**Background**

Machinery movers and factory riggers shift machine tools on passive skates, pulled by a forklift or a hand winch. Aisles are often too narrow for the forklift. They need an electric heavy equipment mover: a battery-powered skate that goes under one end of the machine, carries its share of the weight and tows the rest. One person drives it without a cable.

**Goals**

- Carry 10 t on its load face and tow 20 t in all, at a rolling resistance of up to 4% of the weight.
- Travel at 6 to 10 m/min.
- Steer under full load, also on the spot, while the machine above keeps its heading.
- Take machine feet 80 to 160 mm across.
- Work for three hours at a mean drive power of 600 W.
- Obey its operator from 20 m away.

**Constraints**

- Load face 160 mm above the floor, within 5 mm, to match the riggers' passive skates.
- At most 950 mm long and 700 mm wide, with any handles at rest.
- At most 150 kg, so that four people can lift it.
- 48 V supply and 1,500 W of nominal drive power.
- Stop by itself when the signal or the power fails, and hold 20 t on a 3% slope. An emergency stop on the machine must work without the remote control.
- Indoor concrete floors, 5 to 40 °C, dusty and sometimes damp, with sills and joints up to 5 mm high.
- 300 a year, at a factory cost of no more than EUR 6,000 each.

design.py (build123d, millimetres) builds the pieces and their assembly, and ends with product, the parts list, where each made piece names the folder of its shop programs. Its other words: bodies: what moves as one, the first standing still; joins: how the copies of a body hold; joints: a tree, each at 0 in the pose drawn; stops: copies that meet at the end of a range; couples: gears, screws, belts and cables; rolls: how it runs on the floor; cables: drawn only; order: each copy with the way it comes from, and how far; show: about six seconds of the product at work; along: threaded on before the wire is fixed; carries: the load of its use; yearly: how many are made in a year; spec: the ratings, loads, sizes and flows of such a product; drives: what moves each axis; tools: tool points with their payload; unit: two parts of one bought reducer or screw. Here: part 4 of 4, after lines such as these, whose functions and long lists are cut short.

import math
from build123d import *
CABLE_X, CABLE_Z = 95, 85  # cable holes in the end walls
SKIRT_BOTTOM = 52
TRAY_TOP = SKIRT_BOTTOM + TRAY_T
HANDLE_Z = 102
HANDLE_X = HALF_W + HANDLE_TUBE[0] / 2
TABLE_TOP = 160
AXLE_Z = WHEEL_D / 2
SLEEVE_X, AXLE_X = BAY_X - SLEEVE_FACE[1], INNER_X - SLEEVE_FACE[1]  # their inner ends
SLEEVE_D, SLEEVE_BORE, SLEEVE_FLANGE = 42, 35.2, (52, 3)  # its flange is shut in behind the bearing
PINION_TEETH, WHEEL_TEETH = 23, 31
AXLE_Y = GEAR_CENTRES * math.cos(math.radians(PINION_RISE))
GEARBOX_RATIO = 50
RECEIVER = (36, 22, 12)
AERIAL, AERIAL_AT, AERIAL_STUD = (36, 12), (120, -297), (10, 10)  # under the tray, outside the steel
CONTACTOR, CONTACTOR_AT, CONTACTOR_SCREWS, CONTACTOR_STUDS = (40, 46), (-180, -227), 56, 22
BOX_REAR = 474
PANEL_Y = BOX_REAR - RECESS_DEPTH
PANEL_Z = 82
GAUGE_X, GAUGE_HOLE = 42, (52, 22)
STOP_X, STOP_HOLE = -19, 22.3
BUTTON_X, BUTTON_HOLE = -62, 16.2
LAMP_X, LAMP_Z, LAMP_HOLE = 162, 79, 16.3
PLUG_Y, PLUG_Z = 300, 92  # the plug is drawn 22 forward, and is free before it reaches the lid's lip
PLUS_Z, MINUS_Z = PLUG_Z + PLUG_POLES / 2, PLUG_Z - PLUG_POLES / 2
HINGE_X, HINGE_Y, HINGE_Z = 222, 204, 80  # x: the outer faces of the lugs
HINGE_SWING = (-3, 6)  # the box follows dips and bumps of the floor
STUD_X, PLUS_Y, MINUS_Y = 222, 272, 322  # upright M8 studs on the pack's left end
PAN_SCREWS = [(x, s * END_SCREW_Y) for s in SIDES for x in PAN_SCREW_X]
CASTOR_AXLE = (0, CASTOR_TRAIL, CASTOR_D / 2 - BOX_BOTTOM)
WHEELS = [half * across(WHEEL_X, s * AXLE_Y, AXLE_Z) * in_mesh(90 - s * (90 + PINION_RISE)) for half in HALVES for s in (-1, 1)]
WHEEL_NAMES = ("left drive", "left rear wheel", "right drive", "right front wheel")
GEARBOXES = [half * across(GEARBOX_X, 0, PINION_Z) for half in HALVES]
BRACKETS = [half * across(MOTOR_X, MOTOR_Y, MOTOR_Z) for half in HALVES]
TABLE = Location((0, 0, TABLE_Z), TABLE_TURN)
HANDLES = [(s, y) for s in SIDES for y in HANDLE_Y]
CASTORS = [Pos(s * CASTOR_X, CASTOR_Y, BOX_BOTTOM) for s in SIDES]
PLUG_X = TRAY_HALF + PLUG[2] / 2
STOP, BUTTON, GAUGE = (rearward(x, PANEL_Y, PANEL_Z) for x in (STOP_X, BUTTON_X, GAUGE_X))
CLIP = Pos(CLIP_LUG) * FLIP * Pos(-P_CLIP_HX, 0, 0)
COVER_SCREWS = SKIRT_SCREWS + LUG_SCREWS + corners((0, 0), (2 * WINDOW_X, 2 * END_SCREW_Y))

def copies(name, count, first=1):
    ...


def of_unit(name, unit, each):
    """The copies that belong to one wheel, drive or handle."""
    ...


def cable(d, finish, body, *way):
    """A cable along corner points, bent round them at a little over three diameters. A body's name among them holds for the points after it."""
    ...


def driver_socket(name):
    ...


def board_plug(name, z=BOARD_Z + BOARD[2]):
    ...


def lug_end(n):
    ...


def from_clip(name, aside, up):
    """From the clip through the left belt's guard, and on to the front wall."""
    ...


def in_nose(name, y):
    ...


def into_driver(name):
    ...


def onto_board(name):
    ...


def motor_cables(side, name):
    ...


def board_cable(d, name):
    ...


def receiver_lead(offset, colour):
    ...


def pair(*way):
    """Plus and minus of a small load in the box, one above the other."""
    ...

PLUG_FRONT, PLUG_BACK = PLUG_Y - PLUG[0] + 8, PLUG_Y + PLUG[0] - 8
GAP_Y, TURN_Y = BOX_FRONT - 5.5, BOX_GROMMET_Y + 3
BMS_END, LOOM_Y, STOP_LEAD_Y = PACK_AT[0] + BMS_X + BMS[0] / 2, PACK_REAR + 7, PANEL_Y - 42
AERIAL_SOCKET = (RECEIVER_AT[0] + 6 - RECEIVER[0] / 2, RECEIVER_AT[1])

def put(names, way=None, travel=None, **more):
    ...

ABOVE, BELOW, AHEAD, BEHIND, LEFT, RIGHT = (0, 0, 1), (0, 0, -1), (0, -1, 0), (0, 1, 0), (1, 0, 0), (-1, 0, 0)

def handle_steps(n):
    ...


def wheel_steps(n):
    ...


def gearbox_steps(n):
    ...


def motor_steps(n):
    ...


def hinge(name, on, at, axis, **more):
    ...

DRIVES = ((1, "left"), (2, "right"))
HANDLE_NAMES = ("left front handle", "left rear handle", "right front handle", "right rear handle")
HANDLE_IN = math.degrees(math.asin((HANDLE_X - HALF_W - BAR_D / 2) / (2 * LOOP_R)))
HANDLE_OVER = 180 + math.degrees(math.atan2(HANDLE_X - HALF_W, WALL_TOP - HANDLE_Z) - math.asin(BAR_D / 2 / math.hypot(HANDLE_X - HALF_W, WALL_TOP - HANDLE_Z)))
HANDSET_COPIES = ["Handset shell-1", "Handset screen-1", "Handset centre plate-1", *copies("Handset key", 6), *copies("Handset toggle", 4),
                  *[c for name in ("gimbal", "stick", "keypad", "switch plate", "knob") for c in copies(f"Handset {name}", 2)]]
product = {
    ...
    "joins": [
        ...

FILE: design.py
        *[[piece, f"Wheel core-{n}", "press"] for n in range(1, 5) for piece in (*of_unit("Spring pin", n, 4), f"Wheel bearing outer-{n}")],
        *[[piece, f"Wheel gear-{n}", "press"] for n in range(1, 5) for piece in of_unit("Spring pin", n, 4)],
        *[[f"Wheel circlip-{n}", f"Wheel core-{n}", "snap"] for n in range(1, 5)],
        *[[f"{grommet}-{n}", f"{plate}-{n}", "snap"] for grommet, plate in (("Wall grommet", "End wall"), ("Rib grommet", "Rib")) for n in (1, 2)],
        *[[piece, "Nose tray-1", "press"] for piece in copies("Nose clinch nut", 6) + copies("Standoff", 4)],
        *[[piece, "Box tray-1", "press"] for piece in copies("Box clinch nut", 14) + copies("Castor clinch nut", 8)],
        ["Receiver-1", "Nose tray-1", "glue"],  # foam tape
        ["Pack pad-1", "Box tray-1", "glue"],  # self-adhesive
        *[[piece, "Cell pack-1", "glue"] for piece in ("Pack management board-1", "Pack terminals-1")],
        ["Box grommet-1", "Box tray-1", "snap"],
        ["Battery gauge-1", "Box panel-1", "snap"],
        # Windows and face plates of bought units come stuck on.
        ["Battery gauge glass-1", "Battery gauge-1", "glue"],
        *[[f"Tail lamp lens-{n}", f"Tail lamp-{n}", "glue"] for n in (1, 2)],
        *[[piece, "Handset shell-1", "glue"] for piece in ("Handset screen-1", "Handset centre plate-1", *copies("Handset keypad", 2), *copies("Handset switch plate", 2))],
        *[[key, f"Handset keypad-{n}", "glue"] for n in (1, 2) for key in of_unit("Handset key", n, 3)],
        ["Handset shell-1", "Nose cover-1", "rests"],
        ["Handset shell-1", "Load plate-1", "rests"],
    ],
    "joints": [
        *[hinge(name, "frame", place.position, LEFT) for name, place in zip(WHEEL_NAMES, WHEELS)],
        *[hinge(f"{side} {part}", "frame", places[n - 1].position, LEFT) for part, places in (("pinion", GEARBOXES), ("input", GEARBOXES), ("rotor", BRACKETS)) for n, side in DRIVES],
        hinge("turntable", "frame", TABLE.position, ABOVE),
        *[hinge(name, "frame", (s * HANDLE_X, y, HANDLE_Z), (0, -s, 0), range=[-HANDLE_IN, HANDLE_OVER], holds_by="hand") for name, (s, y) in zip(HANDLE_NAMES, HANDLES)],
        hinge("box", "frame", (0, HINGE_Y, HINGE_Z), LEFT, range=list(HINGE_SWING)),  # below level only where the floor dips, or the mover is lifted
        *[hinge(f"{side} castor swivel", "box", CASTORS[n - 1].position, ABOVE) for n, side in DRIVES],
        *[hinge(f"{side} castor wheel", f"{side} castor swivel", CASTORS[n - 1].position + CASTOR_AXLE, LEFT) for n, side in DRIVES],
        {"name": "stop button", "type": "slide", "on": "box", "moves": "stop button", "at": list(STOP.position), "axis": list(AHEAD), "range": [0, 4]},
    ],
    "stops": [
        *[{"joint": name, "at": at, "between": [f"Handle half-{2 * n}", f"Side plate-{(n + 1) // 2}"]} for n, name in enumerate(HANDLE_NAMES, 1) for at in (-HANDLE_IN, HANDLE_OVER)],
        *[{"joint": "box", "at": at, "between": ["Tongue-1", "End wall-2"]} for at in HINGE_SWING],
    ],
    "couples": [couple for n, side in DRIVES for couple in (
        {"follows": f"{side} pinion", "drive": f"{side} drive", "ratio": -WHEEL_TEETH / PINION_TEETH, "between": [f"Pinion-{n}", f"Wheel gear-{2 * n - 1}"]},
        {"follows": WHEEL_NAMES[2 * n - 1], "drive": f"{side} pinion", "ratio": -PINION_TEETH / WHEEL_TEETH, "between": [f"Wheel gear-{2 * n}", f"Pinion-{n}"]},
        {"follows": f"{side} input", "drive": f"{side} pinion", "ratio": GEARBOX_RATIO, "between": [f"Gearbox input-{n}", f"Gearbox shaft-{n}"], "unit": True},
        {"follows": f"{side} rotor", "drive": f"{side} input", "between": [f"Motor pulley-{n}", f"Gearbox pulley-{n}"], "belt": f"Belt-{n}"})],
    # 2.39 N m at 3000 rpm, and three times that for some seconds, through 56/24 x 50 x 31/23 = 157:1 at 87%: 325 and 975 N m a side, 19 rpm, 7.5 m/min and a pull of 10.4 kN in all.
    # A spin on the spot under 10 t takes 640 N m at a friction of 0.55 and 900 at 0.7, where a wheel thrusts sideways with 16.3 kN; a quarter turn lasts 3 to 6 s.
    # At the peak the gearbox gives 755 N m and each mesh carries 10.5 kN; the two tooth forces on the pinion nearly cancel. Either brake alone holds 20 t on a slope of 3%.
    # Such a spin is short duty: 39 to 55 A warm a winding by up to 15 K a quarter turn. The driver gives 60 A for 10 s at most, then falls back to 20 A, and lets go of a motor that stalls for 2 s.
    # The control board reads both windings' thermistors; it allows only the rated current from 120 C, and stops and brakes at 140 C or if a thermistor's lead is broken.
    "drives": [{"joint": f"{side} drive", "by": [f"Motor stator-{n}", f"Motor rotor-{n}"], "rated": 325, "peak": 975, "speed": 114, "brake": True} for n, side in DRIVES],
    # Under 10 t on a foot of 100, 80 or 60 across, the centre bearing takes 53 to 63 kN; the disc reaches 180, 240 or 320 MPa and the load plate 280, of 460.
    "tools": [{"on": "Turntable-1", "at": [0, 0, TABLE_TOP], "payload_kg": 10000}],
    "carries": [{"on": ["Turntable-1"], "newtons": 98100}],
    "rolls": {"along": list(AHEAD), "wheels": [*[[name, f"Tread-{n}"] for n, name in enumerate(WHEEL_NAMES, 1)], *[[f"{side} castor wheel", f"Castor wheel-{n}"] for n, side in DRIVES]]},
    # Rails
    #   48 V, 80 A at most: pack, 100 A fuse, plug, two leads of 16 mm2, contactor in the nose, driver. The charger takes the same plug and reaches a flat pack, whatever the buttons do.
    #     Both leads and the pilot cable pass over the motors' housings, and are insulated with cross-linked polyolefin for 150 C, ISO 6722 class D.
    #   48 V, 2 A: the management board's fused outlets feed the gauge, the two tail lamps and both contacts of the stop button. The power button switches them on.
    #   Stop channel A, 0.13 A: first contact, a pilot contact of the plug, pilot cable, contactor coil.
    #   Stop channel B, 0.6 A: second contact, the other pilot contact, pilot cable, control board with its fuse of 2 A. It alone feeds the brakes and the driver's enable.
    #     Either channel stops the motors by wire, also if the contactor has welded; both return through the driver's minus.
    #   5 V, 0.2 A: the control board's converter, for its controller and the receiver. The driver feeds the Hall sensors.
    # Loads
    #   Each motor, 20 A rated and 60 A peak: one channel of the driver, by a cable of 3 x 4 mm2; its Hall sensors by one of five cores.
    #     Braking current goes into the pack. If it can't, the driver lets go at 58 V and the brakes close; a diode keeps that voltage from the control board.
    #   Each brake, 0.25 A: a transistor of the control board, by two cores of a cable of four. Without current it closes, quickly through a 24 V suppressor.
    #   Each winding thermistor: an analogue input of the control board, by that cable's other two cores.
    #   Contactor: coil and mirror contact by a cable of four cores. The control board charges the driver's capacitors through 47 ohms and its outlet,
    #     and closes the contactor at 90% of the pack's voltage, but only if the mirror contact shows that it had opened. The drives start again only from centred sticks.
    #   Plugs on the control board: stop XH 2, receiver XH 3, brakes XH 4, contactor XH 5, driver PH 4, precharge VH 2. Only the brakes', with one pin-out, are alike.
    #   Tail lamps: plugged leads, long enough to lift the lid.
    #   Receiver: 5 V, ground and the sticks' signal, three leads to the control board, which commands the driver and brakes when the signal is lost. Its aerial has a coaxial lead.
    "cables": [
        *[cable(8, f"{colour} plastic", "box", lug_end(n), (STUD_X, TURN_Y, z), (PLUG_X, TURN_Y, z), (PLUG_X, PLUG_BACK, z)) for n, (colour, z) in enumerate((("red", PLUS_Z), ("black", MINUS_Z)))],
        cable(8, "red plastic", "box", (PLUG_X, PLUG_FRONT, PLUS_Z), (PLUG_X, 214, PLUS_Z), "frame", (322, 200, 38), (205, 201, 38), (148, GAP_Y, CABLE_Z + 4), (CLIP.position.X, GAP_Y, CABLE_Z + 4),
              *from_clip("plus", 0, 4), in_nose("plus", lug_end(2)[1]), (lug_end(2)[0] + 16, *lug_end(2)[1:]), lug_end(2)),
        cable(8, "red plastic", "frame", lug_end(3), (-120, *lug_end(3)[1:]), (-88, *driver_socket("plus")[1:]), driver_socket("plus")),
        cable(8, "black plastic", "box", (PLUG_X, PLUG_FRONT, MINUS_Z), (PLUG_X, 223, MINUS_Z), "frame", (PLUG_X + 3, 209, 29), (195, 210, 29), (142, GAP_Y, CABLE_Z - 4), (CLIP.position.X, GAP_Y, CABLE_Z - 4),
              *from_clip("minus", 0, -4), *into_driver("minus")),
        cable(5, "light grey plastic", "box", (STOP_X + 19, STOP_LEAD_Y, PANEL_Z), (190, STOP_LEAD_Y, PLUG_Z), (STUD_X + 10, TURN_Y, PLUG_Z), (PLUG_X, TURN_Y, PLUG_Z), (PLUG_X, PLUG_BACK, PLUG_Z)),
        cable(5, "light grey plastic", "box", (PLUG_X, PLUG_FRONT, PLUG_Z), (PLUG_X, 216, PLUG_Z), "frame", (290, 202, 48), (205, 195, 48), (140, 205, CABLE_Z), (CLIP.position.X + 5.3, 205, CABLE_Z),
              *from_clip("stop", 5.3, 0), *onto_board("stop")),
        cable(4, "grey plastic", "frame", (CONTACTOR_AT[0] + CONTACTOR[0] / 2, CONTACTOR_AT[1], 66), (-145, CONTACTOR_AT[1], 66), (-120, board_plug("contactor")[1], 66), (57, board_plug("contactor")[1], 66),
              (82, board_plug("contactor")[1], 86), board_plug("contactor", 86), board_plug("contactor")),
        *motor_cables(1, "left"), *motor_cables(-1, "right"),
        board_cable(4, "link"), board_cable(5, "driver"),
        *[receiver_lead(offset, colour) for offset, colour in ((-2.5, "black"), (0, "red"), (2.5, "white"))],
        cable(2, "black plastic", "frame", (*AERIAL_AT, SKIRT_BOTTOM + AERIAL_STUD[1]), (*AERIAL_AT, 84), (*AERIAL_SOCKET, 84), (*AERIAL_SOCKET, TRAY_TOP + RECEIVER[2] + 6)),
        cable(2, "red plastic", "box", (BMS_END, LOOM_Y, PANEL_Z), (BUTTON_X - 4, LOOM_Y, PANEL_Z), (BUTTON_X - 4, PANEL_Y - 33, PANEL_Z)),
        cable(2, "black plastic", "box", (BMS_END, LOOM_Y, 74), (BUTTON_X + 4, LOOM_Y, 74), (BUTTON_X + 4, PANEL_Y - 39, PANEL_Z), (BUTTON_X + 4, PANEL_Y - 33, PANEL_Z)),
        cable(2, "red plastic", "box", (BMS_END, LOOM_Y, 92), (STOP_X - 30, LOOM_Y, 92), (STOP_X - 30, STOP_LEAD_Y, PANEL_Z), (STOP_X - 19, STOP_LEAD_Y, PANEL_Z)),
        *pair((GAUGE_X, PANEL_Y - 18, 88), (GAUGE_X, 424, 88), (15, LOOM_Y, 104), (BMS_END, LOOM_Y, 104)),
        *pair((LAMP_X, BOX_REAR - 16, LAMP_Z), (LAMP_X, 438, LAMP_Z), (110, LOOM_Y, 112), (BMS_END, LOOM_Y, 112)),
        *pair((-LAMP_X, BOX_REAR - 16, LAMP_Z), (-LAMP_X, 438, LAMP_Z), (-78, 438, 120), (-78, LOOM_Y, 120), (BMS_END, LOOM_Y, 120)),
    ],
    "order": [
        put("Load plate-1"),
        put(copies("Inner wall", 2), BELOW, 120),
        *[step for n, way in ((1, AHEAD), (2, BEHIND)) for step in ({"group": f"rib {n}", "steps": [put(f"Rib-{n}"), put(f"Belt guard-{3 - n}", way, 20)]}, put(f"@rib {n}", BELOW, 120))],
        put("End wall-1", AHEAD, 25), put("End wall-2", BEHIND, 25), put("Clip lug-1", RIGHT, 20),
        # With all their seams welded, the inner walls get the gearboxes' seats and the spot faces, and the axles' seats are roughed.
        put("Side plate-1", LEFT, 25), put("Side plate-2", RIGHT, 25),
        put(copies("Screw lug", 4), AHEAD, 25), put(copies("Hinge lug", 2), BEHIND, 35),
        {"group": "skirt", "steps": [put("Skirt-1"), put(copies("Screw lug", 2, 5), BEHIND, 25)]}, put("@skirt", AHEAD, 40),
        *[step for n in range(1, 5) for step in handle_steps(n)],
        # The handle tubes' seams are the frame's last. With the handles tied up, each axle's two seats and its thread are now cut in line from outside, in one set-up; then the load plate's seats, threads and pin holes.
        # From here on the frame is coated. Gears, bush and thrust bearings are greased; every screw without a lock nut gets medium thread-locker.
        put("Pivot bush-1", BELOW, 120), put(copies("Guide pin", 4), BELOW, 120),
        *[put([f"{name} bearing cage-1", f"{name} bearing washer-1"], ABOVE, 20) for name in ("Centre", "Thrust")], put("Rim ring-1", ABOVE, 20),
        {"group": "turntable", "steps": [put("Turntable-1"), put("Pivot pin-1", BELOW, 30), put(copies("Stop bar", 4), ABOVE, 20)]}, put("@turntable", ABOVE, 40),
        put("Retainer-1", BELOW, 110), put(copies("Retainer screw", 2), BELOW, 110),
        *gearbox_steps(1), *gearbox_steps(2),
        *[step for n in range(1, 5) for step in wheel_steps(n)],
        *[put(f"Belt-{n}", in_place="threaded") for n in (1, 2)],  # round the large pulley and through the rib's window, before the conduit shuts the way between the pulleys
        put("Wall grommet-1", AHEAD, 20), put("Wall grommet-2", BEHIND, 20), put("Conduit-1", BELOW, 120), put("Rib grommet-1", AHEAD, 30), put("Rib grommet-2", BEHIND, 30),
        *motor_steps(1), *motor_steps(2),
        {"group": "clip", "steps": [put(["P-clip band-1", "P-clip liner-1"]), put("Clip washer-1", AHEAD, 15)]}, put("@clip", BELOW, 70), put("Clip screw-1", BELOW, 70),
        put("Belly pan-1", BELOW, 100), put(copies("Pan screw", len(PAN_SCREWS)), BELOW, 30),
        {"group": "electrics", "steps": [
            put("Nose tray-1"), put(copies("Nose clinch nut", 6) + copies("Standoff", 4), BELOW, 15), put("Control board-1", ABOVE, 60), put(copies("Board screw", 4), ABOVE, 15),
            put(["Driver-1", "Driver sockets-1"], ABOVE, 60), put("Contactor-1", ABOVE, 20), put(copies("Driver screw", 6), ABOVE, 60),
            put("Aerial-1", BELOW, 20), put("Aerial nut-1", ABOVE, 20), put("Receiver-1", ABOVE, 60)]},
        put("@electrics", BELOW, 90), put(copies("Tray screw", 4), BELOW, 20), put(copies("Cable lug", 2, 2), ABOVE, 40), put(copies("Terminal nut", 2, 2), ABOVE, 40), put(copies("Terminal boot", 2), ABOVE, 40),
        {"group": "box", "steps": [
            put("Box tray-1"), put("Box panel-1", ABOVE, 80), put(copies("Tongue", 2), AHEAD, 20), put(copies("Brace", 2), AHEAD, 40),
            # The tray's own four seams are welded with these, before the coat and the clinch nuts.
            put(copies("Box clinch nut", 4), BELOW, 10), put(copies("Box clinch nut", 4, 5), BEHIND, 10), put(copies("Box clinch nut", 4, 9), AHEAD, 10), put(copies("Box clinch nut", 2, 13), RIGHT, 10),
            put(copies("Castor clinch nut", 8), ABOVE, 10),
            *[put([f"Castor plate-{n}", f"Castor fork-{n}", f"Castor wheel-{n}"], BELOW, 20) for n in (1, 2)], put(copies("Castor screw", 8), BELOW, 60),
            put(["Stop button body-1", "Stop button head-1"], BEHIND, 30), put("Stop button nut-1", AHEAD, 20), put("Stop button contacts-1", AHEAD, 20),
            put("Power button-1", BEHIND, 50), put("Power button nut-1", AHEAD, 40), put(["Battery gauge-1", "Battery gauge glass-1"], BEHIND, 35),
            put("Box grommet-1", LEFT, 15), put(["Power socket-1", "Power plug-1"], LEFT, 20), put(copies("Plug screw", 2), LEFT, 35),
            put("Pack pad-1", ABOVE, 90), put(["Cell pack-1", "Pack management board-1", "Pack terminals-1"], ABOVE, 90), put(copies("Pack strap", 2), ABOVE, 90), put(copies("Strap screw", 4), ABOVE, 90),
            put("Fuse-1", ABOVE, 50), put(["Fuse lug-1", "Cable lug-1"], ABOVE, 60), put(["Fuse nut-1", "Terminal nut-1"], ABOVE, 60),
            {"group": "lid", "steps": [put("Box lid-1"), *[put([f"Tail lamp-{n}", f"Tail lamp lens-{n}"], BEHIND, 25) for n in (1, 2)], put(copies("Tail lamp nut", 2), AHEAD, 20)]},
            put("@lid", ABOVE, 90), put(copies("Lid screw", 4), AHEAD, 15), put(copies("Lid screw", 4, 5), BEHIND, 15)]},
        put("@box", BEHIND, 40),
        put("Hinge screw-1", LEFT, 60), put("Hinge screw-2", RIGHT, 60),
        *[step for n in (1, 2) for step in ({"group": f"cover {n}", "steps": [put(f"Side cover-{n}"), put(f"Gear shield-{n}", BELOW, 20)]}, put(f"@cover {n}", ABOVE, 90))],
        put("Nose cover-1", ABOVE, 30), put(copies("Cover screw", len(COVER_SCREWS)), ABOVE, 20),
        put(HANDSET_COPIES, ABOVE, 70),
    ],
    "show": [
        {"move": {"roll": 330}, "seconds": 2, "steady": True},
        {"move": {"turntable": 180}, "seconds": 1.5},
        {"move": {"roll": 0}, "seconds": 2, "steady": True},
        {"move": {name: 120 for name in HANDLE_NAMES}, "seconds": 0.8},
    ],
    "spec": {"grams": 131000, "size": [600, 810, None], "volts": 48, "watts": 1500,
             "loads": [{"on": "Inner wall-1", "newtons": 16300, "way": list(RIGHT), "at": [SLEEVE_X, -AXLE_Y, AXLE_Z - SLEEVE_D / 2 + 1]}]},
}
